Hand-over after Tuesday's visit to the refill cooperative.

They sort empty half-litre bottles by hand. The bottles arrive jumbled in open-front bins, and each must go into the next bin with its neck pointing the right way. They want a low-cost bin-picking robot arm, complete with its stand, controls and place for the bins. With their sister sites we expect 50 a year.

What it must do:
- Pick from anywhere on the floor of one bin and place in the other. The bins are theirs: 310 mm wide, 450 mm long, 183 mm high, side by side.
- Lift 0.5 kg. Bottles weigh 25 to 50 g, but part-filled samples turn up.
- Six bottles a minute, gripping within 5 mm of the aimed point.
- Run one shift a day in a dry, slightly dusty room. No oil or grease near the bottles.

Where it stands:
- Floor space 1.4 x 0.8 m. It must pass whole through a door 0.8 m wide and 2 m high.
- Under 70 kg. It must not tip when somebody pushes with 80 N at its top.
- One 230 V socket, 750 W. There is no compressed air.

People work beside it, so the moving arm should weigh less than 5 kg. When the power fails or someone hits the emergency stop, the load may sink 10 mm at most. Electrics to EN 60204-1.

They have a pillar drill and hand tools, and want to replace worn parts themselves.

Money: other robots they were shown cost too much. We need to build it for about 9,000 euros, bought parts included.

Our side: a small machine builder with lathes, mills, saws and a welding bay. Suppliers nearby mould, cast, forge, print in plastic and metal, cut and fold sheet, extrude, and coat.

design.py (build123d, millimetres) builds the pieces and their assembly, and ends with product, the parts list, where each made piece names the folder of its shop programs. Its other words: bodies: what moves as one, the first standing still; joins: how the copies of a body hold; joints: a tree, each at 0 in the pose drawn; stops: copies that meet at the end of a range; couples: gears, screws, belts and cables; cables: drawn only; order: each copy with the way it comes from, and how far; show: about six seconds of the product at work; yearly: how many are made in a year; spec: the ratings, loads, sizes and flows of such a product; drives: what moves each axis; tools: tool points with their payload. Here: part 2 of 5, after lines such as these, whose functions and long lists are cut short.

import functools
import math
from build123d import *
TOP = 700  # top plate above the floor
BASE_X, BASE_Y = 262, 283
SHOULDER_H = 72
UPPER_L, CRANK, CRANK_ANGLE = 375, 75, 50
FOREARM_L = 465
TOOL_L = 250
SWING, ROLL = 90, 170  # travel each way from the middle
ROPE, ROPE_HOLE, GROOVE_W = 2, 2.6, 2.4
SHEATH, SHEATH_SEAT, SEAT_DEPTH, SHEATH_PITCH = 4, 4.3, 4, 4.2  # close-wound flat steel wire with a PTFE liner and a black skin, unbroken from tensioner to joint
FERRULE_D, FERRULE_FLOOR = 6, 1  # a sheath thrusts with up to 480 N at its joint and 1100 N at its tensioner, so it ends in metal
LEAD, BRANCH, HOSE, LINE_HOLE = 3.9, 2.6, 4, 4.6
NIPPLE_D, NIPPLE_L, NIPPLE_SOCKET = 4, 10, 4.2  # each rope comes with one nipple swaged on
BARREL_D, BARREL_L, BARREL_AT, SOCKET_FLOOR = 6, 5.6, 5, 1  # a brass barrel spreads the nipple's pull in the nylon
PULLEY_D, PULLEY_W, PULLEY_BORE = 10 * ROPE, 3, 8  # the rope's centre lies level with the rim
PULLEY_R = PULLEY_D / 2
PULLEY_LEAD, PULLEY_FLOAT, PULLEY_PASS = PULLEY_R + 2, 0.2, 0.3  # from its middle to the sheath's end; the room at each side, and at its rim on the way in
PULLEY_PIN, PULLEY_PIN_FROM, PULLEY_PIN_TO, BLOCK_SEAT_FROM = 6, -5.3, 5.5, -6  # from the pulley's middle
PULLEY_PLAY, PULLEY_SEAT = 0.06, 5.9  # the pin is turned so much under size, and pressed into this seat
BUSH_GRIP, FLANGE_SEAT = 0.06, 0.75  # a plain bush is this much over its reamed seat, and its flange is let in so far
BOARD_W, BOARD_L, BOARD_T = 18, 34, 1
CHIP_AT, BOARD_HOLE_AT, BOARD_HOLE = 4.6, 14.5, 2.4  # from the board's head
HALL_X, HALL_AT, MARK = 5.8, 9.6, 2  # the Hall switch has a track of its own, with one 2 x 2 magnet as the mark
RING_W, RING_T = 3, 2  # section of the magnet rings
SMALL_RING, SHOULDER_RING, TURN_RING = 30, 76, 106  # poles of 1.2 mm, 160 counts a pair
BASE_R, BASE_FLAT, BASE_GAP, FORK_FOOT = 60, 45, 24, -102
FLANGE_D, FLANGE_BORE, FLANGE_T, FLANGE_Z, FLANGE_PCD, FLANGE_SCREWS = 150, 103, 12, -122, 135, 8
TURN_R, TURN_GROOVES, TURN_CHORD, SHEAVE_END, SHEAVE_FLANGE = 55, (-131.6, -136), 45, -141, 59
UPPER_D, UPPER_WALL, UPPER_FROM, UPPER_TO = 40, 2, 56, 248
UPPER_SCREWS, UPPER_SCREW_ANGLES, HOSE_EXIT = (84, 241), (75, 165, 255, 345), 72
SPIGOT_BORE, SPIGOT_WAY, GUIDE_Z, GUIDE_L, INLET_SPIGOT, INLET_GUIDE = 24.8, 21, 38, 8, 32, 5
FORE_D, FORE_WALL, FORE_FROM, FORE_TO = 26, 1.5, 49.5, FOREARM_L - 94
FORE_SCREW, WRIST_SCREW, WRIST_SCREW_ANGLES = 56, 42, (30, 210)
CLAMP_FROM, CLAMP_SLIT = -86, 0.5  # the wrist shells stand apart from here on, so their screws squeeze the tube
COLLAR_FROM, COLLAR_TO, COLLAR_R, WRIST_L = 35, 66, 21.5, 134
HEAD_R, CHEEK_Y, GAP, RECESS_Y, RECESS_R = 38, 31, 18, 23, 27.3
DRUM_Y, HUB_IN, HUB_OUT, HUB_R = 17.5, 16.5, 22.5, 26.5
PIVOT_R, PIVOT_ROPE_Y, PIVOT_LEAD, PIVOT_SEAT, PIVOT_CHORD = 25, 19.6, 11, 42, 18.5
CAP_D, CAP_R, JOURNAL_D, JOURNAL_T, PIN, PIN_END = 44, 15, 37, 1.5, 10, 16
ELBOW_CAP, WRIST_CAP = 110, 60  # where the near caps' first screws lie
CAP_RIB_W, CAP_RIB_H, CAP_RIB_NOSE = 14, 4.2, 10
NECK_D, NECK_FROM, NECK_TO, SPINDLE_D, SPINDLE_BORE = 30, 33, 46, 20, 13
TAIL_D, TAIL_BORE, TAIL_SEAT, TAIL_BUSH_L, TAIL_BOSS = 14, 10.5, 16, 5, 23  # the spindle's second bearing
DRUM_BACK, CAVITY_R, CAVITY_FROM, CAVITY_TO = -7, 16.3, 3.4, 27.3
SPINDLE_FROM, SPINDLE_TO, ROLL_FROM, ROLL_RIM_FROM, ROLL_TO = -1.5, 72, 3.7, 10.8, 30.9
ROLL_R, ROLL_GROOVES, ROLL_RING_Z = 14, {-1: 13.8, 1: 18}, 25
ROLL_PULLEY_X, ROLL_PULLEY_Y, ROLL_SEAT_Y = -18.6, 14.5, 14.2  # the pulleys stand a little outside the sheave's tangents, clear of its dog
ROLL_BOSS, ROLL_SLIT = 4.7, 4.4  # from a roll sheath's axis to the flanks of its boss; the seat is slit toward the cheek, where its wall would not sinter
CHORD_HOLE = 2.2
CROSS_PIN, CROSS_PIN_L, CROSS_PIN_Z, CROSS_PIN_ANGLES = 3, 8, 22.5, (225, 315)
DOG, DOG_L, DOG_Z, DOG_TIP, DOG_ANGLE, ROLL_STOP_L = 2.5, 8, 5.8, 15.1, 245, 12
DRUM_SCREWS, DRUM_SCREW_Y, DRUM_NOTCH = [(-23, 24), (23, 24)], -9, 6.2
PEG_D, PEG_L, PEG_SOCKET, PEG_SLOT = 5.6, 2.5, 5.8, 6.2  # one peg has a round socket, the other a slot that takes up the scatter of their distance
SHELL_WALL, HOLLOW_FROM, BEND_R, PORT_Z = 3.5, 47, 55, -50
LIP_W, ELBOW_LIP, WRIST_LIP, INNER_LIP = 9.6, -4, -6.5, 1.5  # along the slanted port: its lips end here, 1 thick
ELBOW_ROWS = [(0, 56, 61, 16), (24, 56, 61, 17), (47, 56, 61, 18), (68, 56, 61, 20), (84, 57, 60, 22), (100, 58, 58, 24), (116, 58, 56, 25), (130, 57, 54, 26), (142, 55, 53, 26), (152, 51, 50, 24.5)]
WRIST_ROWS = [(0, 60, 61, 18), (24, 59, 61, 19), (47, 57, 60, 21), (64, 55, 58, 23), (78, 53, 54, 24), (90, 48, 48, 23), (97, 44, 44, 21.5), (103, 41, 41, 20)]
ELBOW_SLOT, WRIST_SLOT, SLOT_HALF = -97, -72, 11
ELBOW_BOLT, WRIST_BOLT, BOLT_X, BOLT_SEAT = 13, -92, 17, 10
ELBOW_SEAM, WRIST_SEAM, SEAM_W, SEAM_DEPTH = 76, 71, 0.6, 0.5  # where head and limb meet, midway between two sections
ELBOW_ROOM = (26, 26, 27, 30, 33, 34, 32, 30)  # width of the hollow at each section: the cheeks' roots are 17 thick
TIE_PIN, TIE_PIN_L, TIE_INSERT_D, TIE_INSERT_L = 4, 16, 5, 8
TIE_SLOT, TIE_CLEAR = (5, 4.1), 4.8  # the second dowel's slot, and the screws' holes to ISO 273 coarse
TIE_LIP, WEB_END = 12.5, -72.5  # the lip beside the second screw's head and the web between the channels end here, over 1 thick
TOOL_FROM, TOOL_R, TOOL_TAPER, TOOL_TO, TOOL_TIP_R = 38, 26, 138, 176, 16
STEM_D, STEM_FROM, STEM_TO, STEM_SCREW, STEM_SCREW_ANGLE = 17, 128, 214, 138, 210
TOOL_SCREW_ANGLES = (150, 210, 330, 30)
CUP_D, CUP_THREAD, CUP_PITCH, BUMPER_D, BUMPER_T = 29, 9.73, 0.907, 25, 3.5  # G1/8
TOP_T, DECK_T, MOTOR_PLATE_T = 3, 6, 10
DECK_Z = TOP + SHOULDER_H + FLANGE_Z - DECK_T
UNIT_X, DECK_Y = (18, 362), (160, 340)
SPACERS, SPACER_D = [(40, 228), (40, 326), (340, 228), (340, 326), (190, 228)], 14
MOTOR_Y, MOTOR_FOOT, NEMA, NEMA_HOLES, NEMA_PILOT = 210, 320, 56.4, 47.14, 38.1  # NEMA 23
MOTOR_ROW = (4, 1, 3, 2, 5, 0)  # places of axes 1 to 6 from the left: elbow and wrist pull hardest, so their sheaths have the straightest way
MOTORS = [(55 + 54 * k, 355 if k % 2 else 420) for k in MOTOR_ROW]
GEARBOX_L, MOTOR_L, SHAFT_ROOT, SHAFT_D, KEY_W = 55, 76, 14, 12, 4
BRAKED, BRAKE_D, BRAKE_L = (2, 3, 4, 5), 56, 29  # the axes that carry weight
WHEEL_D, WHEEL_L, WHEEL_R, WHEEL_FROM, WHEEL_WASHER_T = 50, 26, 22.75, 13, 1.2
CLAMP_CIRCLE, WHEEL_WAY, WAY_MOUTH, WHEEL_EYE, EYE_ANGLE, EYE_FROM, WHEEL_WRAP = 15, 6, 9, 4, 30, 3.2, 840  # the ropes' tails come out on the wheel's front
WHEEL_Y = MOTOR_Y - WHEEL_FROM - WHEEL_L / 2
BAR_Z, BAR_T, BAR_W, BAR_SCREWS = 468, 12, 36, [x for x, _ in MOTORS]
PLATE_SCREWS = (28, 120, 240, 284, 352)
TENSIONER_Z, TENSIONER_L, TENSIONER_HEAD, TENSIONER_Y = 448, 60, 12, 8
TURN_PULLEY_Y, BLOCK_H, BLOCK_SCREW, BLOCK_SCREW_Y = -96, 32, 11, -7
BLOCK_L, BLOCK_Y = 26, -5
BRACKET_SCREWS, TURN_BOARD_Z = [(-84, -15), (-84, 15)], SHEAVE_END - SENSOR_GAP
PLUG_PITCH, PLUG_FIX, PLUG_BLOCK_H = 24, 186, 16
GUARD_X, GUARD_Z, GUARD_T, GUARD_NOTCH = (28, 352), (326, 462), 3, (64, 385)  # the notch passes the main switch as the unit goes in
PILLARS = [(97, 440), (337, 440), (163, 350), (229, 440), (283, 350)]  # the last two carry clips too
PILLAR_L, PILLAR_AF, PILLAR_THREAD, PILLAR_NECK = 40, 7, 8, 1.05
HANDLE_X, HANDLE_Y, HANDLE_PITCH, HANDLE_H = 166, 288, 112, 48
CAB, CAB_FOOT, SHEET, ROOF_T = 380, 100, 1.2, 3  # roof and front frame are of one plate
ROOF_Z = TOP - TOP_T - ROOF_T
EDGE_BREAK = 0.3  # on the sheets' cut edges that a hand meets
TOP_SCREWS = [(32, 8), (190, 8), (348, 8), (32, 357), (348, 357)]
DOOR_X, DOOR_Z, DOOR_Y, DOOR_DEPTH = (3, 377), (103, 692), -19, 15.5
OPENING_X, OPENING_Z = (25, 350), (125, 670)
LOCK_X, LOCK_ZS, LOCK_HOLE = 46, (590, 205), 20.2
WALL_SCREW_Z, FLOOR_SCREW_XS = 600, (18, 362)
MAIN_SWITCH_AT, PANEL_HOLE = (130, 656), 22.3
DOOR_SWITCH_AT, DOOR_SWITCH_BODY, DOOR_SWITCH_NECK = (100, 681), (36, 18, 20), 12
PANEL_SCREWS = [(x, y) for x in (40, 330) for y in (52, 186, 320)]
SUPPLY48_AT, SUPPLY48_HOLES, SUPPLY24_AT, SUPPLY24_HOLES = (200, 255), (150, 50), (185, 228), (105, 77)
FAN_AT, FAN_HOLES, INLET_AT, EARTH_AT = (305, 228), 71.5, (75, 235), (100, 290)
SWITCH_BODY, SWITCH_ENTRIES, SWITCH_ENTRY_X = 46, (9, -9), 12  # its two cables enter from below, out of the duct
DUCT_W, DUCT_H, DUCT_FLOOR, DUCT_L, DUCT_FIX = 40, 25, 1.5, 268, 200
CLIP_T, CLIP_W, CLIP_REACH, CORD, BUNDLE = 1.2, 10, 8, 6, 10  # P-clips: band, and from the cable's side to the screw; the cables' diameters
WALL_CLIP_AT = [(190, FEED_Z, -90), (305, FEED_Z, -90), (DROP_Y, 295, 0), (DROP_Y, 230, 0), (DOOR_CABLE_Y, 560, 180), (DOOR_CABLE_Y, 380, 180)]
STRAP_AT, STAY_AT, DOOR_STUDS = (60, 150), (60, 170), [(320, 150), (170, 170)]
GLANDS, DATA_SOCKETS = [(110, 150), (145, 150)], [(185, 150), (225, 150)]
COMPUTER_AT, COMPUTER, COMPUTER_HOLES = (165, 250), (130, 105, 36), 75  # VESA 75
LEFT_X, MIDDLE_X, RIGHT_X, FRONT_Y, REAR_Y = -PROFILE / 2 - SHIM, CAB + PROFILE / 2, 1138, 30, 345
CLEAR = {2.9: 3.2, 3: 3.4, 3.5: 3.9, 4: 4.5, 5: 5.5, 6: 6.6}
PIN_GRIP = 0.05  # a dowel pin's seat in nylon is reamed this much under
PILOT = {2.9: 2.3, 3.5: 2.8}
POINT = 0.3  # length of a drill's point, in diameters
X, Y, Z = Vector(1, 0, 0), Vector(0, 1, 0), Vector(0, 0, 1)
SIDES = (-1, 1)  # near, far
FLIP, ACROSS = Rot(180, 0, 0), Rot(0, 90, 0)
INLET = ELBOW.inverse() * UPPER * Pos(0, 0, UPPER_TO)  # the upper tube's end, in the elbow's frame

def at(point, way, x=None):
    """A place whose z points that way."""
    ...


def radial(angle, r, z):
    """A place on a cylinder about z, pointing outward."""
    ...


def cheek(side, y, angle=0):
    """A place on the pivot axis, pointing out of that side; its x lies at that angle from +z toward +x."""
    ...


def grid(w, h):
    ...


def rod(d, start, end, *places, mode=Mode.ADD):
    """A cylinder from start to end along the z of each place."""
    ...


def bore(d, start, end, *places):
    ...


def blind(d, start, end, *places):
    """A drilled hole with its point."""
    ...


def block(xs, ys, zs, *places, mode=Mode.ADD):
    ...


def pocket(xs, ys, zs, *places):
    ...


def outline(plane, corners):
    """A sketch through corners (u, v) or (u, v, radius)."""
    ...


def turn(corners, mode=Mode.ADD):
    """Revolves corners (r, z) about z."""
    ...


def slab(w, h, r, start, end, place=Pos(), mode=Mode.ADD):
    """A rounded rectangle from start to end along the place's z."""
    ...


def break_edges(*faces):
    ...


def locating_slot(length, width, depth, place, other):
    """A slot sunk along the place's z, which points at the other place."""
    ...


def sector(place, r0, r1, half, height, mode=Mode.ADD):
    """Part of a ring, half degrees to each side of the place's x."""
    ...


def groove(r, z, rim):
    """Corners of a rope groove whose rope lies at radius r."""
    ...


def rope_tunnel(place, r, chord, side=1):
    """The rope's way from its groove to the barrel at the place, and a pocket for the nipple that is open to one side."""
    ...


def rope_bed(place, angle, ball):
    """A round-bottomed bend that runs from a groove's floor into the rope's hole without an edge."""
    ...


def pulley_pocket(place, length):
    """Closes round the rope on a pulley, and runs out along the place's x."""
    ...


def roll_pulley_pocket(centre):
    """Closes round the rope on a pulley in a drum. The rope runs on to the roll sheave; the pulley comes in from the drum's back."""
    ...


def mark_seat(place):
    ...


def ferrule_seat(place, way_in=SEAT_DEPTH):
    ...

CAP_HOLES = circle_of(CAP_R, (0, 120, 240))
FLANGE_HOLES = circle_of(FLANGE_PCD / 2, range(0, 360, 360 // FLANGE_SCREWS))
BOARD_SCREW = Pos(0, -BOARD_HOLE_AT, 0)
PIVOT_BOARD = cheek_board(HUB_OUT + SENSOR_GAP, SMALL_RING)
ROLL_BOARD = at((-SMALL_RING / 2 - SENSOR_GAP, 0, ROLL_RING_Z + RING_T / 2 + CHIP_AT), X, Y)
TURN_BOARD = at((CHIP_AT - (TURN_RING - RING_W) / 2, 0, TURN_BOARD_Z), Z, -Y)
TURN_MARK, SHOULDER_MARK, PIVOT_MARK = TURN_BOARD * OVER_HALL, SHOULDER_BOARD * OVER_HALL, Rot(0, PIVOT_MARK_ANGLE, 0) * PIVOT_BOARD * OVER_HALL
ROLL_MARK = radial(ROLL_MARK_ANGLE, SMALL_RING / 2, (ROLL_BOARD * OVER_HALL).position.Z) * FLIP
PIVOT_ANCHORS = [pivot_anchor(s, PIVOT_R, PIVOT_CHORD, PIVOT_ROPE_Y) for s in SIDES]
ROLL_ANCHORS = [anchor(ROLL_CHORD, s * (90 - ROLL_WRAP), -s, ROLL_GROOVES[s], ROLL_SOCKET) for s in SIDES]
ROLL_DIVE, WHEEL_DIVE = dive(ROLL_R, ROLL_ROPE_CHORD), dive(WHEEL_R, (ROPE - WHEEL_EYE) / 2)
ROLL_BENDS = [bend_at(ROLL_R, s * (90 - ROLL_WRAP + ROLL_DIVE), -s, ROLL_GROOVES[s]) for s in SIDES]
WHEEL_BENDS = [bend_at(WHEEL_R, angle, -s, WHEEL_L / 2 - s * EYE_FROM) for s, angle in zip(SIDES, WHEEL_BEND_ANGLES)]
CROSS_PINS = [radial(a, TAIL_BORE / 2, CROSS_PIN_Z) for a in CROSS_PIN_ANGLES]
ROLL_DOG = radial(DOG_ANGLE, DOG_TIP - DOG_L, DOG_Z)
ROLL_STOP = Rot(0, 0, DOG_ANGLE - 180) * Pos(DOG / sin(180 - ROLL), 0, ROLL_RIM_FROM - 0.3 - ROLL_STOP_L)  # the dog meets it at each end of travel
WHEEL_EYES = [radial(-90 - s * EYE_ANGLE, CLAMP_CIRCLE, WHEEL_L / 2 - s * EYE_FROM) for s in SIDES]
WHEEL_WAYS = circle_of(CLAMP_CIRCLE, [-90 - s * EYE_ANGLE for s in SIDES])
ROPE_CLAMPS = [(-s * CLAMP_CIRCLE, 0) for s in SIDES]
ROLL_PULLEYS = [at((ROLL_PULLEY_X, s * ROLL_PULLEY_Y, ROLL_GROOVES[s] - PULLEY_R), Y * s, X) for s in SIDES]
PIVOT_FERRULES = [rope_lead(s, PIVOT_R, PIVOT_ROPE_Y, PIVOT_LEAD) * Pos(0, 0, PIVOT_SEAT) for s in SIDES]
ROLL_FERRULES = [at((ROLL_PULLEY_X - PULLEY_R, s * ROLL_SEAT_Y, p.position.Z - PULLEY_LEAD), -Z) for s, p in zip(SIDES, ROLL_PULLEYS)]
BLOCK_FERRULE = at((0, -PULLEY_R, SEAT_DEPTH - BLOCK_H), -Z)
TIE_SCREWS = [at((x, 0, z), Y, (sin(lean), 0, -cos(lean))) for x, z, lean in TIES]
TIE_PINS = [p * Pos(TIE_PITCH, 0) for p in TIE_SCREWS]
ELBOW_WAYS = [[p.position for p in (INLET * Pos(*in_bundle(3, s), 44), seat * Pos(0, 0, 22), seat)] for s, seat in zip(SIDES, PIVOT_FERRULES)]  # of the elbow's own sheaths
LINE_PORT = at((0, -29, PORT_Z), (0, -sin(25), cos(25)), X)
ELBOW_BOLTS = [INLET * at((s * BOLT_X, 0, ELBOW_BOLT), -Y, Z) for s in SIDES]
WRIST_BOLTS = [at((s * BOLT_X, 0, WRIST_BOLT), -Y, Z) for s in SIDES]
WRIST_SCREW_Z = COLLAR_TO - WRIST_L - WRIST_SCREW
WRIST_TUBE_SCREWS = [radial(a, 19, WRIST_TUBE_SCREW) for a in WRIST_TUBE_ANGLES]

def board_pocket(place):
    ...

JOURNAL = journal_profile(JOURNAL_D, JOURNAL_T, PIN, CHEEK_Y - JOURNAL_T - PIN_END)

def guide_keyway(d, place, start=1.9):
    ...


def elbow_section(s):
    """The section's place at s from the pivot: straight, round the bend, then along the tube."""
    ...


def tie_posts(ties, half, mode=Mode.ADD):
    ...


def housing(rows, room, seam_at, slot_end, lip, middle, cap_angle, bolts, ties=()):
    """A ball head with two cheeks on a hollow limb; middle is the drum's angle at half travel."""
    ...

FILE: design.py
@functools.cache
def elbow_housing():
    rows = [(elbow_section(s), *sizes) for s, *sizes in ELBOW_ROWS]
    spigot = UPPER_D / 2 - UPPER_WALL + 0.04  # over its ribs, which are driven into the tube
    room = [(place, depth, width + 2 * SHELL_WALL, width / 2 + SHELL_WALL - 0.5) for (place, depth, *_), width in zip(rows[-len(ELBOW_ROOM):], ELBOW_ROOM)]
    with BuildPart() as part:
        add(housing([*rows, (INLET, 46, 46, 22.5)], room, elbow_section(ELBOW_SEAM), ELBOW_SLOT, ELBOW_LIP, SWING - CRANK_ANGLE, ELBOW_CAP, ELBOW_BOLTS, TIE_SCREWS))
        for s, seat, (inlet, knee, _) in zip(SIDES, PIVOT_FERRULES, ELBOW_WAYS):  # channels for the elbow's own sheaths and their ferrules
            width, down = FERRULE_D + 0.6, (inlet - knee).normalized()
            slab(16, width, 3, SEAT_DEPTH, (knee - seat.position).length + 1, seat * Pos(-4.7, 0), Mode.SUBTRACT)
            slab(13, width - 1, 2.5, -1, (inlet - knee).length, at(knee, down, down.cross(Y * s).cross(down)) * Pos(-3.7, 0), Mode.SUBTRACT)
        tie_posts(TIE_SCREWS, SLOT_HALF + 0.5)  # across the slot, one before and one behind the sheaths, so that the limb is a closed box
        pocket((-5, 5), (-BOARD_L - 38, -BOARD_L), (-0.5, 14), PIVOT_BOARD)  # channels for the leads
        slab(6, 4.8, 2.3, -28, 0, LINE_PORT, Mode.SUBTRACT)
        pocket((-3.2, 3.2), (-20, 0), (PORT_Z - 29, PORT_Z - 14))
        revolve(outline(Plane(INLET * Rot(90, 0, 0)), [(0, 1), (0, -INLET_SPIGOT), (spigot - 1, -INLET_SPIGOT), (spigot, 3 - INLET_SPIGOT), (spigot, 1)]), Axis(INLET))
        for k in range(8):
            sector(INLET * Rot(0, 0, UPPER_SCREW_ANGLES[0] + 45 * (k + 0.5)), spigot - 0.5, spigot + 1, 15, -INLET_SPIGOT, Mode.SUBTRACT)
        bore(SPIGOT_WAY, -INLET_SPIGOT, 0, INLET)
        bore(SPIGOT_BORE, INLET_GUIDE - GUIDE_L - 0.5, 8, INLET)
        bore(28.4, INLET_GUIDE, 8, INLET)
        guide_keyway(SPIGOT_BORE, INLET * at((0, 0, INLET_GUIDE), -Z, X))
        bore(PILOT[3.5], 0, spigot, *[INLET * radial(a, 1, UPPER_SCREWS[1] - UPPER_TO) for a in UPPER_SCREW_ANGLES])
        folded = Rot(0, 2 * SWING - CRANK_ANGLE, 0)  # scoop for collar and tube when the elbow is folded
        slab(2 * COLLAR_R + 31.6, 2 * COLLAR_R + 1.6, COLLAR_R + 0.5, COLLAR_FROM - 0.8, COLLAR_TO + 1, folded * Pos(-15, 0), Mode.SUBTRACT)
    return part.part


@functools.cache
def wrist_housing():
    rows = [(Pos(0, 0, -s), *sizes) for s, *sizes in WRIST_ROWS]
    end, tube_end = -WRIST_ROWS[-1][0], FORE_TO - FOREARM_L
    room = [row for row, (s, *_) in zip(rows, WRIST_ROWS) if HOLLOW_FROM <= s < -WRIST_BOLT]
    with BuildPart() as part:
        add(housing(rows, room, Pos(0, 0, -WRIST_SEAM), WRIST_SLOT, WRIST_LIP, 0, WRIST_CAP, WRIST_BOLTS))
        pocket((-LIP_W / 2, LIP_W / 2), (0, 3.7), (WRIST_LIP, INNER_LIP), LINE_PORT)  # the port's inner lip ends blunt
        turn([(0, end), (0, end - 14), (15.5, end - 14), (16, end - 13.5), (16, end)])  # sleeve under the collar
        bore(FORE_D, end - 14, tube_end + 2)
        pocket((-30, 30), (-CLAMP_SLIT / 2, CLAMP_SLIT / 2), (end - 14, CLAMP_FROM))
        bore(CLEAR[2.9], -8, 0, *WRIST_TUBE_SCREWS)
        bore(6.4, 0, 5, *WRIST_TUBE_SCREWS)
        bore(FORE_D - 4, tube_end, tube_end + 10)
        bore(CLEAR[2.9], 0, 20, *[radial(a, 1, WRIST_SCREW_Z) for a in WRIST_SCREW_ANGLES])
    return part.part


def half(whole, side, pegs=()):
    """One half, parted at y = 0; where it has no dowels, two hollow pegs round the screws locate it on the other."""
    with BuildPart() as part:
        add(whole)
        block((-200, 200), (0, side * 50), (-250, 100), mode=Mode.INTERSECT)
        if pegs and side < 0:
            rod(PEG_D, -PEG_L, 1, *pegs)
            bore(CLEAR[3], -PEG_L, 1, *pegs)
        elif pegs:
            bore(PEG_SOCKET, -PEG_L - 0.3, 0, pegs[0])
            locating_slot(PEG_SLOT, PEG_SOCKET, -PEG_L - 0.3, pegs[1], pegs[0])
    return part.part


def make_elbow_near_shell():
    with BuildPart() as shell:
        add(half(elbow_housing(), -1))
        bore(TIE_INSERT_D, -TIE_INSERT_L - 2, 0, *TIE_SCREWS)
        blind(TIE_PIN - PIN_GRIP, 0, TIE_PIN_L / 2 + 0.5, *[p * FLIP for p in TIE_PINS])
    return shell.part


def make_elbow_far_shell():
    """The dowel next to the pivot locates it in a reamed hole; the other, in a slot, only keeps it from turning."""
    with BuildPart() as shell:
        add(half(elbow_housing(), 1))
        bore(TIE_CLEAR, 0, BOLT_SEAT, *TIE_SCREWS)
        bore(7.6, BOLT_SEAT, CHEEK_Y, *TIE_SCREWS)
        pocket((-3.2, 3.2), (0, 8), (TIE_LIP, CHEEK_Y), TIE_SCREWS[1])
        pocket((-10, 0), (SLOT_HALF, 21.5), (WEB_END - 6, WEB_END))
        blind(TIE_PIN, 0, TIE_PIN_L / 2 + 1, TIE_PINS[0])
        locating_slot(*TIE_SLOT, TIE_PIN_L / 2 + 1, TIE_PINS[1], TIE_PINS[0])
    return shell.part


def make_wrist_near_shell():
    return half(wrist_housing(), -1, WRIST_BOLTS)


def make_wrist_far_shell():
    return half(wrist_housing(), 1, WRIST_BOLTS)


DRUM_BOLTS = [at((x, 0, z), -Y, (x, 0, z)) for x, z in DRUM_SCREWS]
BUSH_SEAT = HUB_OUT - PIN_END + 1


@functools.cache
def pivot_drum():
    """A ball with a sheave on each side. Its front carries the roll spindle; its back is an open cage for the sheaths."""
    back = [(-45, DRUM_BACK), (12, DRUM_BACK), (19, 7), (45, 35), (45, -45), (-45, -45)]
    with BuildPart() as cage:
        rod(66, -HUB_IN, HUB_IN, cheek(1, 0))
        for s in SIDES:
            sector(cheek(s, 11.5), HUB_R, 42, 180, DRUM_Y - 11.5)
        sector(cheek(1, -5, 155), 30, 42, 105, 10)
        extrude(outline(Plane.XZ, back), 30, both=True, mode=Mode.INTERSECT)
        for s, seat in zip(SIDES, ROLL_FERRULES):  # bosses for the roll's sheaths
            pocket((-HEAD_R, ROLL_BOSS), (-s * ROLL_BOSS, s * DRUM_Y), (-SEAT_DEPTH, PULLEY_LEAD), seat.position)
    with BuildPart() as drum:
        Sphere(HEAD_R, rotation=(90, 0, 90))
        block((-40, 40), (-DRUM_Y, DRUM_Y), (-40, COLLAR_FROM - 0.4), mode=Mode.INTERSECT)
        rod(NECK_D, 30, NECK_TO)
        for s in SIDES:
            revolve(outline(Plane.XY, [(c[0], s * c[1], *c[2:]) for c in [(0, HUB_IN), (HUB_R, HUB_IN), *groove(PIVOT_R, PIVOT_ROPE_Y, HUB_R), (HUB_R, HUB_OUT), (0, HUB_OUT)]]), Axis.Y)
        add(cage.part, mode=Mode.SUBTRACT)
        bore(2 * CAVITY_R, CAVITY_FROM, CAVITY_TO)  # room for the roll sheave
        bore(SPINDLE_D + 3.4, CAVITY_TO, NECK_FROM)
        pocket((-BOARD_W / 2 - 0.1, BOARD_W / 2 + 0.1), (-BOARD_L - 0.1, 0.1), (-BOARD_T - 0.1, 0.1), ROLL_BOARD)
        pocket((0.8 - BOARD_W / 2, BOARD_W / 2 - 0.8), (-BOARD_L - 5, 0.1), (0, 3.5), ROLL_BOARD)
        pocket((-5, 5), (-BOARD_L - 5, 8 - BOARD_L), (0, 4), ROLL_BOARD)  # way for its plug
        for s, pulley in zip(SIDES, ROLL_PULLEYS):
            blind(PIN + 2, 0, BUSH_SEAT, cheek(s, HUB_OUT) * FLIP)
            bore(18.4, HUB_OUT - FLANGE_SEAT, HUB_OUT, cheek(s, 0))
            sector(cheek(s, HUB_OUT), 15.9, 22.8, SWING + 10, -2.3, Mode.SUBTRACT)  # stop groove
            rope_tunnel(PIVOT_ANCHORS[s > 0], PIVOT_R, PIVOT_CHORD)
            roll_pulley_pocket(pulley.position)
            blind(PULLEY_SEAT, ROLL_PULLEY_Y - HUB_OUT, 0.5 - PULLEY_PIN_FROM, pulley * FLIP)
            bore(ROPE_HOLE, -PULLEY_LEAD, 0, ROLL_FERRULES[s > 0])
            ferrule_seat(ROLL_FERRULES[s > 0], 25)
            pocket((-ROLL_SLIT / 2, ROLL_SLIT / 2), (0, s * FERRULE_D), (-SEAT_DEPTH, FERRULE_FLOOR), ROLL_FERRULES[s > 0].position)
        sector(cheek(1, HUB_OUT), SMALL_RING / 2 - RING_W - 0.1, SMALL_RING / 2 + 0.1, 180, -RING_T, Mode.SUBTRACT)
        mark_seat(PIVOT_MARK)
        bore(PILOT[2.9], -14, 0, *DRUM_BOLTS)
        bore(CLEAR[3], 0, 20, *DRUM_BOLTS)
        for bolt in DRUM_BOLTS:  # each head lies in a notch that is open to the rim
            with BuildSketch(Plane(bolt).offset(-DRUM_SCREW_Y)), Locations((DRUM_NOTCH / 2, 0)):
                SlotCenterToCenter(DRUM_NOTCH, DRUM_NOTCH)
            extrude(amount=DRUM_Y + DRUM_SCREW_Y, mode=Mode.SUBTRACT)
    return drum.part


def make_drum_near_half():
    with BuildPart() as part:
        add(half(pivot_drum(), -1, DRUM_BOLTS))
        bore(NECK_D + 0.2, NECK_FROM - 0.1, NECK_TO)
        bore(TAIL_BOSS + 0.2, DRUM_BACK, CAVITY_FROM)
    return part.part


def make_drum_far_half():
    """Both seats of the roll spindle's bushes are whole rings on this half, reamed in line."""
    with BuildPart() as part:
        add(half(pivot_drum(), 1, DRUM_BOLTS))
        rod(NECK_D, NECK_FROM, NECK_TO)
        sector(Location((0, 0, DRUM_BACK), (0, 0, -90)), 1, TAIL_BOSS / 2, 90, CAVITY_FROM - DRUM_BACK)
        sector(Location((0, 0, ROLL_RIM_FROM - 0.3), (0, 0, DOG_ANGLE - 180)), ROLL_HUB_R + 0.5, CAVITY_R + 0.2, 20, -3.1)  # carries the stop pin's far end
        bore(SPINDLE_D + 3, NECK_FROM, NECK_TO)
        bore(TAIL_SEAT, DRUM_BACK, CAVITY_FROM)
        bore(DOG - PIN_GRIP, -6, ROLL_STOP_L, ROLL_STOP)
    return part.part


def make_journal():
    with BuildPart() as journal:
        turn(JOURNAL)
        bore(CLEAR[2.9], 0, JOURNAL_T, *CAP_HOLES)
    return journal.part


def make_cap():
    with BuildPart() as rib:  # from the middle to the rim, between two screws
        slab(CAP_D, CAP_RIB_W, CAP_RIB_W / 2 - 0.5, 0, CAP_RIB_H, Pos(CAP_RIB_NOSE - CAP_D / 2, 0))
        fillet(rib.edges().group_by(Axis.Z)[-1], 0.5)
        turn([(0, 0), (CAP_D / 2 - 1, 0), (CAP_D / 2 - 1, 2), (CAP_D / 2 - 4, 5), (0, 5)], Mode.INTERSECT)
    with BuildPart() as cap:
        with BuildSketch(Plane.XZ):
            with BuildLine():
                Polyline((0, 3.5), (0, 0), (CAP_D / 2, 0), (CAP_D / 2 - 0.6, 1.4))
                TangentArc((0, 3.5), (CAP_D / 2 - 0.6, 1.4), tangent=(1, 0))
            make_face()
        revolve(axis=Axis.Z)
        add(rib.part)
        bore(CLEAR[2.9], 0, 4, *CAP_HOLES)
        bore(6.2, 1.6, 4, *CAP_HOLES)
    return cap.part


JOURNAL_R, TAIL_R, SPIGOT_R = SPINDLE_D / 2 - 0.025, TAIL_D / 2 - 0.025, FORE_D / 2 - FORE_WALL - 0.1
SPINDLE_STEP = 38  # the wider bore ends here
SPINDLE_REAR = [(TAIL_R - 0.4, SPINDLE_FROM), (TAIL_R, SPINDLE_FROM + 0.4), (TAIL_R, ROLL_TO), (JOURNAL_R - 0.4, ROLL_TO), (JOURNAL_R, ROLL_TO + 0.4), (JOURNAL_R, NECK_TO + 1.5), (FORE_D / 2, NECK_TO + 1.5)]
SPINDLE_FRONT = [(FORE_D / 2, FORE_FROM), (SPIGOT_R, FORE_FROM), (SPIGOT_R, SPINDLE_TO - 0.8), (SPIGOT_R - 0.8, SPINDLE_TO)]


def make_roll_spindle():
    with BuildPart() as spindle:
        turn([(TAIL_BORE / 2, SPINDLE_FROM), *SPINDLE_REAR, *SPINDLE_FRONT, (TAIL_BORE / 2, SPINDLE_TO)])
        blind(SPINDLE_BORE, -SPINDLE_TO, -SPINDLE_STEP, FLIP)
        with Locations(Pos(0, 0, SPINDLE_FROM) * FLIP):
            CounterSinkHole(TAIL_BORE / 2, TAIL_BORE / 2 + 0.5, 2, 90)
        bore(CROSS_PIN, -1, 3, *CROSS_PINS)
        bore(3, 0, FORE_D, *[radial(a, 1, FORE_SCREW) for a in TOOL_SCREW_ANGLES])
    return spindle.part


ROLL_RIM_R, ROLL_HUB_R, ROLL_NOSE_R = SMALL_RING / 2, SMALL_RING / 2 - RING_W - 0.05, SPINDLE_D / 2 + 1.2
SHEAVE_FRONT = [(ROLL_NOSE_R, ROLL_TO), (ROLL_NOSE_R, ROLL_RING_Z + RING_T), (ROLL_HUB_R, ROLL_RING_Z + RING_T), (ROLL_HUB_R, ROLL_RING_Z), (ROLL_RIM_R, ROLL_RING_Z)]
SHEAVE_REAR = [(ROLL_HUB_R, ROLL_FROM), (ROLL_HUB_R, ROLL_RIM_FROM), (ROLL_RIM_R, ROLL_RIM_FROM)]

ROLL_SPANS = [(z - GROOVE_W / 2, z + GROOVE_W / 2) for z in ROLL_GROOVES.values()]
DOG_SEAT = DOG - 0.02


def make_roll_sheave():
    """Each nipple lies in a hole under its groove, so the rope can be wound over it. At the end of travel 40 degrees of the bend still carry the rope."""
    with BuildPart() as sheave:
        turn([(TAIL_D / 2, ROLL_FROM), *SHEAVE_REAR, *SHEAVE_FRONT[::-1], (TAIL_D / 2, ROLL_TO)])
        for start, _ in ROLL_SPANS:
            sector(Pos(0, 0, start), ROLL_R - ROPE / 2, ROLL_RIM_R + 1, 180, GROOVE_W, Mode.SUBTRACT)
        blind(NIPPLE_SOCKET, -20, 0, *ROLL_ANCHORS)
        bore(CHORD_HOLE, 0, 10, *ROLL_ANCHORS)
        for place in ROLL_BENDS:
            rope_bed(place, ROLL_DIVE, ROPE)
        bore(CROSS_PIN, 0, 11, *CROSS_PINS)
        bore(DOG_SEAT, -1, DOG_L, ROLL_DOG)
        blind(MARK + 0.1, -1, MARK, ROLL_MARK)
    return sheave.part


def make_pulley():
    with BuildPart() as pulley:
        rod(PULLEY_D, -PULLEY_W / 2, PULLEY_W / 2)
        bore(PULLEY_BORE, -PULLEY_W, PULLEY_W)
        Torus(PULLEY_R, ROPE / 2, mode=Mode.SUBTRACT)
    return pulley.part


AXLE_R = (PULLEY_PIN - PULLEY_PLAY) / 2  # before its hard coat
PULLEY_AXLE = [(AXLE_R - 0.2, PULLEY_PIN_FROM), (AXLE_R, PULLEY_PIN_FROM + 0.2), (AXLE_R, PULLEY_PIN_TO)]


def make_pulley_pin():
    with BuildPart() as pin:
        turn([(0, PULLEY_PIN_FROM), *PULLEY_AXLE, (0, PULLEY_PIN_TO)])
    return pin.part


def make_rope_nipple():
    """Its nose lies in the point of a drilled socket, which starts at z = 0."""
    edge, tip = POINT * (NIPPLE_SOCKET - NIPPLE_D), POINT * (NIPPLE_SOCKET - ROPE)
    with BuildPart() as nipple:
        turn([(ROPE / 2, tip - NIPPLE_L), (NIPPLE_D / 2, tip - NIPPLE_L, 0.4), (NIPPLE_D / 2, edge), (ROPE / 2, tip)])
    return nipple.part


def make_nipple_seat():
    with BuildPart() as barrel:
        rod(BARREL_D, -BARREL_L / 2, BARREL_L / 2)
        chamfer(barrel.edges().sort_by(Axis.Z)[0], 0.2)
        blind(NIPPLE_SOCKET, -BARREL_D, -SOCKET_FLOOR, ACROSS.inverse())
        bore(CHORD_HOLE, -BARREL_D, BARREL_D, ACROSS)
    return barrel.part


def make_encoder_board():
    with BuildPart() as board:
        slab(BOARD_W, BOARD_L, 0.5, 0, BOARD_T, Pos(0, -BOARD_L / 2))
        bore(BOARD_HOLE, 0, BOARD_T, BOARD_SCREW)
    return board.part


def make_magnet_ring(d):
    with BuildPart() as ring:
        rod(d, 0, RING_T)
        bore(d - 2 * RING_W, 0, RING_T)
    return ring.part


def make_bush(d, seat, length, flange_d, flange_t):
    outer = seat + BUSH_GRIP
    with BuildPart() as bush:
        turn([(d / 2, flange_t - length), (outer / 2 - 0.3, flange_t - length), (outer / 2, flange_t - length + 0.8), (outer / 2, 0), (flange_d / 2, 0), (flange_d / 2, flange_t), (d / 2 + 0.4, flange_t), (d / 2, flange_t - 0.4)])
    return bush.part


def make_cable_tie(d):
    with BuildPart() as tie:
        rod(d + 2, -1.25, 1.25)
        block((-2.3, 2.3), (d / 2, d / 2 + 4), (-2.3, 2.3))
        bore(d, -3, 3)
    return tie.part


# ======== Suction tool
TOOL_SCREWS = [radial(a, 23, FORE_SCREW) for a in TOOL_SCREW_ANGLES]
STEM_SCREW_AT = radial(STEM_SCREW_ANGLE, 23.5, STEM_SCREW)


def make_tool_body():
    with BuildPart() as hollow:
        turn([(0, SPINDLE_TO + 1), (SPIGOT_R + 0.1, SPINDLE_TO + 1), (TOOL_R - 3, SPINDLE_TO + 5), (TOOL_R - 3, STEM_FROM - 3), (7, STEM_FROM - 3), (7, STEM_FROM), (0, STEM_FROM)])
        for a in (STEM_SCREW_ANGLE + 60, STEM_SCREW_ANGLE + 180, STEM_SCREW_ANGLE + 300):
            sector(Location((0, 0, STEM_FROM - 3), (0, 0, a)), 11.5, 21, 42, 28)
    with BuildPart() as body:
        with BuildSketch(Plane.XZ):
            with BuildLine():
                Polyline((TOOL_TIP_R, TOOL_TO - 1.5), (TOOL_TIP_R - 2, TOOL_TO), (0, TOOL_TO), (0, TOOL_FROM), (TOOL_R - 3, TOOL_FROM))
                TangentArc((TOOL_R - 3, TOOL_FROM), (TOOL_R, TOOL_FROM + 3), tangent=(1, 0))
                Line((TOOL_R, TOOL_FROM + 3), (TOOL_R, TOOL_TAPER))
                TangentArc((TOOL_R, TOOL_TAPER), (TOOL_TIP_R, TOOL_TO - 1.5), tangent=(0, 1))
            make_face()
        revolve(axis=Axis.Z)
        add(hollow.part, mode=Mode.SUBTRACT)
        turn([(0, TOOL_FROM), (16.6, TOOL_FROM), (16.1, TOOL_FROM + 0.5), (16.1, FORE_FROM), (SPIGOT_R + 0.7, FORE_FROM), (SPIGOT_R + 0.1, FORE_FROM + 0.6), (SPIGOT_R + 0.1, SPINDLE_TO + 1), (0, SPINDLE_TO + 1)], Mode.SUBTRACT)
        with Locations((0, 0, TOOL_TO)):
            CounterSinkHole(STEM_D / 2 + 0.1, STEM_D / 2 + 0.7, TOOL_TO - STEM_FROM, 90)
        bore(CLEAR[3], -16, 0, *TOOL_SCREWS)
        bore(PILOT[2.9], -16, 0, STEM_SCREW_AT)  # this screw's tip pins the stem
        bore(6.4, 0, 5, *TOOL_SCREWS, STEM_SCREW_AT)
    return body.part


STEM_BORE, STEM_NOSE, STEM_END = 4.2, 14, STEM_TO + BUMPER_T
STEM_THREADS, STEM_PILOT = (6, 9), 4.6
STEM_OUTSIDE = [(STEM_D / 2 - 0.5, STEM_FROM), (STEM_D / 2, STEM_FROM + 0.5), (STEM_D / 2, STEM_TO), (STEM_NOSE / 2, STEM_TO), (STEM_NOSE / 2, STEM_END)]


def make_stem():
    with BuildPart() as stem:
        turn([(STEM_BORE / 2, STEM_FROM), *STEM_OUTSIDE, (STEM_BORE / 2, STEM_END)])
        bore(5, STEM_FROM, STEM_FROM + STEM_THREADS[0])
        bore(CUP_THREAD, STEM_END - STEM_THREADS[1], STEM_END)
        floor = STEM_END - STEM_THREADS[1] - 3
        turn([(0, floor - 2.65), (4.4, floor), (4.4, STEM_END), (0, STEM_END)], Mode.SUBTRACT)  # core hole of the G1/8
        bore(3, -STEM_PILOT, 1, radial(STEM_SCREW_ANGLE, STEM_D / 2, STEM_SCREW))
    return stem.part


def make_stem_ring():
    with BuildPart() as ring:
        turn([(STEM_NOSE / 2 + 0.6, 0), (BUMPER_D / 2, 0, 1.2), (BUMPER_D / 2, BUMPER_T, 1.2), (STEM_NOSE / 2 + 0.1, BUMPER_T), (STEM_NOSE / 2 + 0.1, 0.5)])
    return ring.part


def make_cup_fitting():
    with BuildPart() as fitting:
        with BuildSketch():
            RegularPolygon(8, 6, major_radius=False)
        extrude(amount=4)
        rod(CUP_THREAD, -7.5, 0)
        rod(8, 4, 10)
        bore(3.5, -7.5, 10)
    return fitting.part


def make_suction_cup():
    lip = TOOL_L - STEM_END
    outside = [(8, 4), (8, 10)] + [p for z in (13, 18.5, 24) for p in ((CUP_D / 2 - 0.5, z), (CUP_D / 2 - 0.5, z + 1), (10.5, z + 3.25))] + [(CUP_D / 2, lip - 1), (CUP_D / 2, lip)]
    with BuildPart() as cup:
        turn(outside + [(r - 2, z) for r, z in outside[:1:-1]] + [(4, 10), (4, 4)])
    return cup.part


def make_hose_fitting():
    with BuildPart() as fitting:
        with BuildSketch():
            RegularPolygon(5, 6, major_radius=False)
        extrude(amount=4)
        turn([(0, -4), (2.5, -4), (2.5, 0), (4.9, 0), (4.9, 14.5), (3, 14.5), (3, 15.6), (4, 15.6), (4, 16.7), (0, 16.7)])
        bore(2.5, -4, 2)
        bore(HOSE + 0.2, 1.7, 16.7)
    return fitting.part


# ======== Drive unit
MOTOR_PLACES = [at((x, MOTOR_Y, z), -Y, X) for x, z in MOTORS]
WHEEL_PLACES = [place * Pos(0, 0, WHEEL_FROM) for place in MOTOR_PLACES]
TENSIONERS = [(x + s * WHEEL_R, WHEEL_Y + s * TENSIONER_Y) for x, _ in MOTORS for s in SIDES]
PLATE_Y = MOTOR_Y - MOTOR_PLATE_T / 2
BAR_Y = (MOTOR_Y - MOTOR_PLATE_T - BAR_W, MOTOR_Y - MOTOR_PLATE_T)
SPACER_L = TOP - TOP_T - DECK_Z - DECK_T
BLOCKS = [Pos(BASE_X + s * TURN_R, BASE_Y + TURN_PULLEY_Y, DECK_Z) for s in SIDES]
BLOCK_PULLEY = at((0, 0, TOP + SHOULDER_H + sum(TURN_GROOVES) / 2 - PULLEY_R - DECK_Z), X, Y)
DECK_SMALL_HOLES = [(b.position.X + s * BLOCK_SCREW, b.position.Y + BLOCK_SCREW_Y) for b in BLOCKS for s in SIDES] + [(BASE_X + x, BASE_Y + y) for x, y in BRACKET_SCREWS]
DECK_THREADS = [(BASE_X + x, BASE_Y + y) for x, y in FLANGE_HOLES]
HANDLE_HOLES = [(HANDLE_X, HANDLE_Y + s * HANDLE_PITCH / 2) for s in SIDES]
THREAD_DEPTH, DRILL_DEPTH, TAP_DRILL = 12, 16, {3: 2.5, 4: 3.3, 5: 4.2, 6: 5, 8: 6.8}
PLATE_HOLES = [(x + u, z + v) for x, z in MOTORS for u, v in grid(NEMA_HOLES, NEMA_HOLES)] + [(x, BAR_Z + BAR_T / 2) for x in BAR_SCREWS]
PLATE_THREADS = [at((x, DECK_Z, MOTOR_PLATE_T / 2), -Y) for x in PLATE_SCREWS]
PLUG_BLOCK = Pos(sum(UNIT_X) / 2, PLATE_Y, MOTOR_FOOT)
PLUG_SCREWS = [(sum(UNIT_X) / 2 + s * PLUG_FIX / 2, PLATE_Y) for s in SIDES]
PLUG_XS = [PLUG_PITCH * (k - 2) for k in (*MOTOR_ROW, -1)]  # the six motors, then the brakes
GUARD_Y = MOTOR_Y - MOTOR_PLATE_T - PILLAR_L
PLATE_THREADS += [at((x, MOTOR_FOOT, MOTOR_PLATE_T / 2), Y) for x, _ in PLUG_SCREWS]
SET_SCREWS, SET_SCREW_L, SET_THREAD = [at((x, y - 4, BAR_T / 2), -Y) for x, y in TENSIONERS], 8, 10  # at their tips
BAR_THREADS = [at((x, BAR_Y[1], BAR_T / 2), -Y) for x in BAR_SCREWS]


def blind_threads(d, *places):
    bore(d, 0, THREAD_DEPTH, *places)
    bore(TAP_DRILL[d], 0, DRILL_DEPTH, *places)


def make_top_plate():
    with BuildPart() as plate:
        extrude(outline(Plane.XY, [(0, 0, 3), (CAB, 0, 3), (CAB, CAB, 12), (0, CAB, 12)]), TOP_T)
        bore(2 * BASE_R + 2, 0, TOP_T, (BASE_X, BASE_Y))
        break_edges(*plate.faces().filter_by(Axis.Z))
        bore(CLEAR[4], 0, TOP_T, *TOP_SCREWS, *SPACERS)
        bore(CLEAR[6], 0, TOP_T, *HANDLE_HOLES)
    return plate.part


def make_deck():
    with BuildPart() as deck:
        slab(UNIT_X[1] - UNIT_X[0], DECK_Y[1] - DECK_Y[0], 8, 0, DECK_T, Pos(sum(UNIT_X) / 2, sum(DECK_Y) / 2))
        rod(FLANGE_D + 4, 0, DECK_T, (BASE_X, BASE_Y))
        fillet(deck.edges().filter_by(Axis.Z).filter_by(lambda e: abs(e.center().Y - DECK_Y[1]) < 0.1 and abs(e.center().X - BASE_X) < FLANGE_D / 2), 10)
        bore(2 * BASE_R + 2, 0, DECK_T, (BASE_X, BASE_Y))
        slab(100, 90, 10, 0, DECK_T, Pos(108, 277), Mode.SUBTRACT)
        bore(6, 0, DECK_T, *DECK_THREADS)
        bore(CLEAR[4], 0, DECK_T, *SPACERS)
        bore(CLEAR[5], 0, DECK_T, *[(x, PLATE_Y) for x in PLATE_SCREWS])
        bore(CLEAR[3.5], 0, DECK_T, *DECK_SMALL_HOLES)
    return deck.part


def make_spacer():
    with BuildPart() as spacer:
        rod(SPACER_D, 0, SPACER_L)
        chamfer(spacer.edges().filter_by(GeomType.CIRCLE), 0.5)
        blind_threads(4, Pos(), at((0, 0, SPACER_L), -Z))
    return spacer.part


def make_motor_plate():
    with BuildPart() as plate:
        extrude(outline(Plane.XY, [(UNIT_X[0], MOTOR_FOOT, 10), (UNIT_X[1], MOTOR_FOOT, 10), (UNIT_X[1], DECK_Z), (UNIT_X[0], DECK_Z)]), MOTOR_PLATE_T)
        slab(310, 122, 14, 0, MOTOR_PLATE_T, Pos(sum(UNIT_X) / 2, DECK_Z - 91), Mode.SUBTRACT)  # window for the sheaths
        for b in BLOCKS:
            bore(12, 0, MOTOR_PLATE_T, (b.position.X, DECK_Z - 4))  # notches for the ropes of the base turn
        bore(NEMA_PILOT + 0.3, 0, MOTOR_PLATE_T, *MOTORS)
        bore(CLEAR[5], 0, MOTOR_PLATE_T, *PLATE_HOLES)
        with Locations(*[(*p, MOTOR_PLATE_T) for p in PILLARS]):
            CounterSinkHole(2, CLEAR[4] / 2, MOTOR_PLATE_T, 90)
        blind_threads(5, *PLATE_THREADS)
    return plate.part


def make_tensioner_bar():
    with BuildPart() as bar:
        block(UNIT_X, BAR_Y, (0, BAR_T))
        bore(8, 0, BAR_T, *TENSIONERS)
        blind_threads(5, *BAR_THREADS)
        bore(4, -4, SET_THREAD, *SET_SCREWS)
        bore(CLEAR[4], SET_THREAD, BAR_W, *SET_SCREWS)
    return bar.part


TENSIONER = [(3.2, 0), (4, 0.8), (4, TENSIONER_L - TENSIONER_HEAD)]
TENSIONER_AF, TENSIONER_THREAD, TENSIONER_BORE, TENSIONER_BORE_L = 10, 44, 4, 40  # screwed out, it takes up 22 of rope


def make_tensioner():
    with BuildPart() as tensioner:
        with BuildSketch(Plane.XY.offset(TENSIONER_L)):
            RegularPolygon(TENSIONER_AF / 2, 6, major_radius=False)
        extrude(amount=-TENSIONER_HEAD)
        turn([(0, 0), *TENSIONER, (0, TENSIONER_L - TENSIONER_HEAD)])
        with Locations(at((0, 0, 0), -Z)):
            CounterSinkHole(TENSIONER_BORE / 2, TENSIONER_BORE / 2 + 0.5, 2, 90)
        blind(TENSIONER_BORE, 0, TENSIONER_BORE_L)
        bore(ROPE_HOLE, 0, TENSIONER_L)
        bore(SHEATH_SEAT, TENSIONER_L - SEAT_DEPTH, TENSIONER_L)
    return tensioner.part


WHEEL_FLANGE, KEYWAY_TO = 2, 7.8  # DIN 6885, 4 x 4
WHEEL_GROOVES = [(WHEEL_FLANGE, (WHEEL_L - WHEEL_FLANGE) / 2), ((WHEEL_L + WHEEL_FLANGE) / 2, WHEEL_L - WHEEL_FLANGE)]


def make_drive_wheel():
    with BuildPart() as wheel:
        rod(WHEEL_D, 0, WHEEL_L)
        for start, end in WHEEL_GROOVES:
            sector(Pos(0, 0, start), WHEEL_R - ROPE / 2, WHEEL_D, 180, end - start, Mode.SUBTRACT)
        with Locations(at((0, 0, 0), -Z)):
            CounterSinkHole(SHAFT_D / 2, SHAFT_D / 2 + 0.5, counter_sink_angle=90)
        pocket((0, KEYWAY_TO), (-KEY_W / 2, KEY_W / 2), (0, WHEEL_L))
        with Locations(*[(*p, WHEEL_L) for p in WHEEL_WAYS]):
            CounterSinkHole(WHEEL_WAY / 2, WAY_MOUTH / 2, WHEEL_L, 90)
        bore(WHEEL_EYE, 0, WHEEL_D, *WHEEL_EYES)
        for place in WHEEL_BENDS:
            rope_bed(place, WHEEL_DIVE, WHEEL_EYE)
        blind_threads(4, *[at((*p, WHEEL_L), -Z) for p in ROPE_CLAMPS])
    return wheel.part


def make_pulley_block():
    with BuildPart() as part:
        slab(2 * BLOCK_SCREW + 10, BLOCK_L, 4, -22, 0, Pos(0, BLOCK_Y))
        slab(12, BLOCK_L, 3, -BLOCK_H, 0, Pos(0, BLOCK_Y))
        pulley_pocket(BLOCK_PULLEY, 2 * PULLEY_D)
        bore(PULLEY_SEAT, BLOCK_SEAT_FROM, 16, BLOCK_PULLEY)
        bore(ROPE_HOLE, -BLOCK_H, -10, (0, -PULLEY_R))
        ferrule_seat(BLOCK_FERRULE)
        bore(PILOT[3.5], -8, 0, *[(s * BLOCK_SCREW, BLOCK_SCREW_Y) for s in SIDES])
    return part.part


def make_sensor_bracket():
    top, ledge = FLANGE_Z - DECK_T, TURN_BOARD_Z - BOARD_T
    with BuildPart() as bracket:
        slab(44, 40, 4, ledge - 5, ledge + BOARD_T, Pos(-67, 0))
        rod(10, ledge, top, *BRACKET_SCREWS)
        board_pocket(TURN_BOARD)
        bore(3, -7, 0, TURN_BOARD * BOARD_SCREW)  # for an M2 insert
        bore(PILOT[3.5], top - 9, top, *BRACKET_SCREWS)
    return bracket.part


def make_gearbox():
    with BuildPart() as case:
        for start in (-10, -GEARBOX_L):
            slab(NEMA, NEMA, 4, start, start + 10)
        rod(NEMA - 2, -GEARBOX_L, 0)
        rod(NEMA_PILOT, 0, 2)
        bore(SHAFT_ROOT + 0.1, -12, 2)
        bore(5, -10, 0, *grid(NEMA_HOLES, NEMA_HOLES))
    return case.part


def make_gearbox_shaft():
    end = WHEEL_FROM + WHEEL_L - 0.5
    with BuildPart() as shaft:
        turn([(0, -12), (SHAFT_ROOT / 2, -12), (SHAFT_ROOT / 2, WHEEL_FROM), (SHAFT_D / 2 - 0.01, WHEEL_FROM), (SHAFT_D / 2 - 0.01, end - 0.5), (SHAFT_D / 2 - 0.5, end), (0, end)])
        block((0, KEYWAY_TO - 0.3), (0.01 - KEY_W / 2, KEY_W / 2 - 0.01), (WHEEL_FROM + 2, end - 1.5))
        bore(4, end - 12, end)
    return shaft.part


def make_stepper():
    with BuildPart() as motor:
        for start in (-12, -MOTOR_L):
            slab(NEMA, NEMA, 4, start, start + 12)
        with BuildSketch() as stack:
            Rectangle(NEMA - 0.6, NEMA - 0.6)
            chamfer(stack.vertices(), 9)
        extrude(amount=-MOTOR_L)
        block((-6, 6), (-NEMA / 2 - 3, 0), (2 - MOTOR_L, 10 - MOTOR_L))  # grommet of its lead
    return motor.part


def make_motor_brake():
    """It comes fitted on its stepper's rear shaft; springs close it when its 24 V is off."""
    with BuildPart() as brake:
        turn([(0, 0), (BRAKE_D / 2, 0), (BRAKE_D / 2, -BRAKE_L, 2), (0, -BRAKE_L)])
        block((-4, 4), (-BRAKE_D / 2 - 3, 0), (-4, 4), (0, 0, -BRAKE_L / 2))  # grommet of its lead
    return brake.part


def make_winch_guard():
    """Keeps hands and cables off the drive wheels; the tensioners and their locks stand free above it."""
    (left, right), (foot, top), (x, z) = GUARD_X, GUARD_Z, GUARD_NOTCH
    with BuildPart() as guard:
        extrude(outline(Plane.XY, [(*p, 6) for p in ((x, foot), (right, foot), (right, top), (left, top), (left, z), (x, z))]), GUARD_T)
        bore(CLEAR[4], 0, GUARD_T, *PILLARS)
    return guard.part


def make_guard_pillar():
    with BuildPart() as pillar:
        rod(1.18 * PILLAR_AF, 0, PILLAR_L)
        chamfer(pillar.edges().filter_by(GeomType.CIRCLE), 0.08 * PILLAR_AF)
        with BuildSketch():
            RegularPolygon(PILLAR_AF / 2, 6, major_radius=False, rotation=30)
        extrude(amount=PILLAR_L, mode=Mode.INTERSECT)
        bore(4, PILLAR_L - PILLAR_THREAD, PILLAR_L)
        rod(3.1, -PILLAR_NECK, 0)
        rod(4, -PILLAR_THREAD, -PILLAR_NECK)
        chamfer(pillar.edges().group_by(Axis.Z)[0], 0.4)
    return pillar.part


def make_plug_block():
    """The leads of motors and brakes end in its back; seven coded plugs go in from the door's side."""
    with BuildPart() as part:
        slab(PLUG_FIX + 14, 16, 3, -6, 0)
        block((-3.5 * PLUG_PITCH - 1, 3.5 * PLUG_PITCH + 1), (-10, 12), (-PLUG_BLOCK_H, 0))
        block((-10.2, 10.2), (-26, -10), (1 - PLUG_BLOCK_H, -1), *[(x, 0) for x in PLUG_XS])
        bore(CLEAR[5], -6, 0, *[(s * PLUG_FIX / 2, 0) for s in SIDES])
    return part.part


def make_handle():
    half = HANDLE_PITCH / 2
    with BuildPart() as handle:
        extrude(outline(Plane.YZ, [(-half - 10, 0), (-half - 9, HANDLE_H, 18), (half + 9, HANDLE_H, 18), (half + 10, 0), (half - 9, 0), (half - 9, HANDLE_H - 14, 8), (9 - half, HANDLE_H - 14, 8), (9 - half, 0)]), 12, both=True)
        fillet([e for face in handle.faces().filter_by(Axis.X) for e in face.edges() if e.center().Z > 1], 5)
        bore(6, 0, 12, (0, -half), (0, half))
    return handle.part


# ======== Cabinet
def left_wall(y, z):
    return at((SHEET, y, z), X, Y)


def right_wall(y, z):
    return at((CAB - SHEET, y, z), -X, -Y)


def rear_wall(x, z):
    return at((x, CAB - SHEET, z), -Y, X)


OUTSIDE = Location((0, 0, -SHEET), (0, 180, 0))  # from a wall's inner face to its outer face
WALL_HOLES = [(y, WALL_SCREW_Z) for y in (FRONT_Y, REAR_Y)]
FLOOR_SCREWS = [(x, y) for y in (FRONT_Y, REAR_Y) for x in FLOOR_SCREW_XS]
WALL_SCREWS = [wall(*p) for wall in (left_wall, right_wall) for p in WALL_HOLES]
SUPPLY48, SUPPLY24, FAN = left_wall(*SUPPLY48_AT) * Rot(0, 0, 180), rear_wall(*SUPPLY24_AT) * Rot(0, 0, 180), rear_wall(*FAN_AT)
SUPPLY48_SCREWS = [SUPPLY48 * Pos(p) * OUTSIDE for p in grid(*SUPPLY48_HOLES)]
SUPPLY24_SCREWS = [SUPPLY24 * Pos(p) * OUTSIDE for p in grid(*SUPPLY24_HOLES)]
FAN_SCREWS = [FAN * Pos(p) * OUTSIDE for p in grid(FAN_HOLES, FAN_HOLES)]
COMPUTER_PLACE = right_wall(*COMPUTER_AT)
COMPUTER_SCREWS = [COMPUTER_PLACE * Pos(p) * OUTSIDE for p in grid(COMPUTER_HOLES, COMPUTER_HOLES)]
MAIN_SWITCH, *DATA_PLACES = [left_wall(*p) * OUTSIDE for p in (MAIN_SWITCH_AT, *DATA_SOCKETS)]
DOOR = at((sum(DOOR_X) / 2, DOOR_Y, sum(DOOR_Z) / 2), Y, X)
DOOR_W, DOOR_H = DOOR_X[1] - DOOR_X[0], DOOR_Z[1] - DOOR_Z[0]
# Studs: mains earth, then the cabinet's and the door's ends of earth strap and door stay
STUDS = [rear_wall(*EARTH_AT), right_wall(*STRAP_AT), left_wall(*STAY_AT), *[at((x, DOOR_Y + SHEET, z), Y, -X) for x, z in DOOR_STUDS]]
DOOR_SWITCH = at((DOOR_SWITCH_AT[0], 0, DOOR_SWITCH_AT[1]), -Y, X)
MAINS_INLET = rear_wall(*INLET_AT) * OUTSIDE
DUCT = left_wall(*MAIN_SWITCH_AT) * Pos(0, -(SWITCH_BODY + DUCT_L) / 2 - 0.5)
DUCT_HOLES = [Pos(0, s * DUCT_FIX / 2) for s in SIDES]
WALL_CLIPS = [left_wall(y, z) * Rot(0, 0, angle) * Pos(-CORD / 2 - CLIP_REACH, 0) for y, z, angle in WALL_CLIP_AT]
WIRING_STUDS = WALL_CLIPS + [DUCT * p for p in DUCT_HOLES]
LOCKS = [at((LOCK_X, DOOR_Y, z), -Y, X) for z in LOCK_ZS]


def make_cabinet_shell():
    inner = CAB - SHEET
    with BuildPart() as shell:
        extrude(outline(Plane.XY.offset(CAB_FOOT), [(0, ROOF_T), (0, CAB, 2 * SHEET), (CAB, CAB), (CAB, inner), (SHEET, inner, SHEET), (SHEET, ROOF_T)]), ROOF_Z - CAB_FOOT)
        break_edges(*shell.faces().filter_by(Axis.Z), shell.faces().sort_by(Axis.X)[-1], shell.faces().sort_by(Axis.Y)[0])
        bore(CLEAR[6], -2, 2, *[left_wall(*p) for p in WALL_HOLES])
        bore(CLEAR[4], -2, 2, *SUPPLY48_SCREWS, *FAN_SCREWS)
        bore(CLEAR[3], -2, 2, *SUPPLY24_SCREWS)
        bore(5, -2, 2, rear_wall(*EARTH_AT), left_wall(*STAY_AT))
        bore(4, -2, 2, *WIRING_STUDS)
        bore(16.2, -2, 2, *[left_wall(*p) for p in GLANDS])
        bore(PANEL_HOLE, -2, 2, MAIN_SWITCH, *DATA_PLACES)
        slab(27.5, 47.5, 2, -2, 2, rear_wall(*INLET_AT), Mode.SUBTRACT)  # IEC C14 inlet
        for k, length in enumerate((34, 56, 68, 74, 74, 68, 56, 34)):  # fan grille and air outlet
            with BuildSketch(*[Plane(place * Pos(0, 9 * (k - 3.5))) for place in (FAN, rear_wall(CAB - FAN_AT[0], 600))]):
                SlotOverall(length, 5)
            extrude(amount=-SHEET, mode=Mode.SUBTRACT)
            chamfer(shell.edges(Select.LAST).group_by(Axis.Y)[-1], EDGE_BREAK)
    return shell.part


def make_cabinet_side():
    with BuildPart() as side:
        block((ROOF_T, CAB - SHEET), (CAB_FOOT, ROOF_Z), (0, SHEET))
        bore(CLEAR[6], 0, SHEET, *WALL_HOLES)
        bore(5, 0, SHEET, STRAP_AT)
        bore(CLEAR[4], 0, SHEET, *[(p.position.Y, p.position.Z) for p in COMPUTER_SCREWS])
    return side.part


def make_cabinet_front():
    with BuildPart() as front:
        block((0, CAB), (CAB_FOOT, ROOF_Z), (0, ROOF_T))
        slab(OPENING_X[1] - OPENING_X[0], OPENING_Z[1] - OPENING_Z[0], 5, 0, ROOF_T, Pos(sum(OPENING_X) / 2, sum(OPENING_Z) / 2), Mode.SUBTRACT)
        break_edges(*front.faces().filter_by(Axis.Z))
        bore(DOOR_SWITCH_NECK + 0.4, 0, ROOF_T, DOOR_SWITCH_AT)
    return front.part


def make_cabinet_floor():
    with BuildPart() as floor:
        extrude(outline(Plane.XY, [(0, 0), (CAB, 0), (CAB, CAB), (0, CAB, 2 * SHEET)]), SHEET)
        break_edges(*floor.faces().filter_by(Axis.Z))
        bore(CLEAR[4], 0, SHEET, *PANEL_SCREWS)
        bore(CLEAR[6], 0, SHEET, *FLOOR_SCREWS)
    return floor.part


def make_cabinet_roof():
    left, right, back = UNIT_X[0] - 3, UNIT_X[1] + 3, DECK_Y[1] + 6
    notch, room, end = MOTORS[3][0], BRAKE_D / 2 + 3, MOTOR_Y + GEARBOX_L + MOTOR_L + BRAKE_L + 3  # for the brake in the upper row
    with BuildPart() as roof:
        extrude(outline(Plane.XY, [(0, 0), (CAB, 0), (CAB, CAB), (0, CAB, 2 * SHEET)]), ROOF_T)
        opening = [(left, 22), (right, 22), (right, back), (BASE_X + 58, back), (BASE_X + 32, back + 18), (BASE_X - 32, back + 18), (BASE_X - 50, back + 6), (notch + room, back + 6), (notch + room, end), (notch - room, end), (notch - room, back), (left, back)]
        extrude(outline(Plane.XY, [(*p, 5) for p in opening]), ROOF_T, mode=Mode.SUBTRACT)  # the drive unit passes here
        bore(4, 0, ROOF_T, *TOP_SCREWS)
    return roof.part


def make_door():
    with BuildPart() as door:
        for plane, across, along in ((Plane.XZ, DOOR_W, DOOR_H), (Plane.YZ, DOOR_H, DOOR_W)):
            a, b = across / 2, across / 2 - SHEET
            section = [(-a, DOOR_DEPTH), (-a, 0, 2 * SHEET), (a, 0, 2 * SHEET), (a, DOOR_DEPTH), (b, DOOR_DEPTH), (b, SHEET, SHEET), (-b, SHEET, SHEET), (-b, DOOR_DEPTH)]
            extrude(outline(plane, section), along / 2 - 2 * SHEET, both=True)
        bore(LOCK_HOLE, -2, 2, *[DOOR.inverse() * lock for lock in LOCKS])
        bore(5, -2, 2, *[DOOR.inverse() * stud for stud in STUDS[3:]])
    return door.part

def make_door_seal():
    with BuildPart() as seal:
        block((-2, 6), (0, -DOOR_Y - DOOR_DEPTH), (0, DOOR_H))
    return seal.part
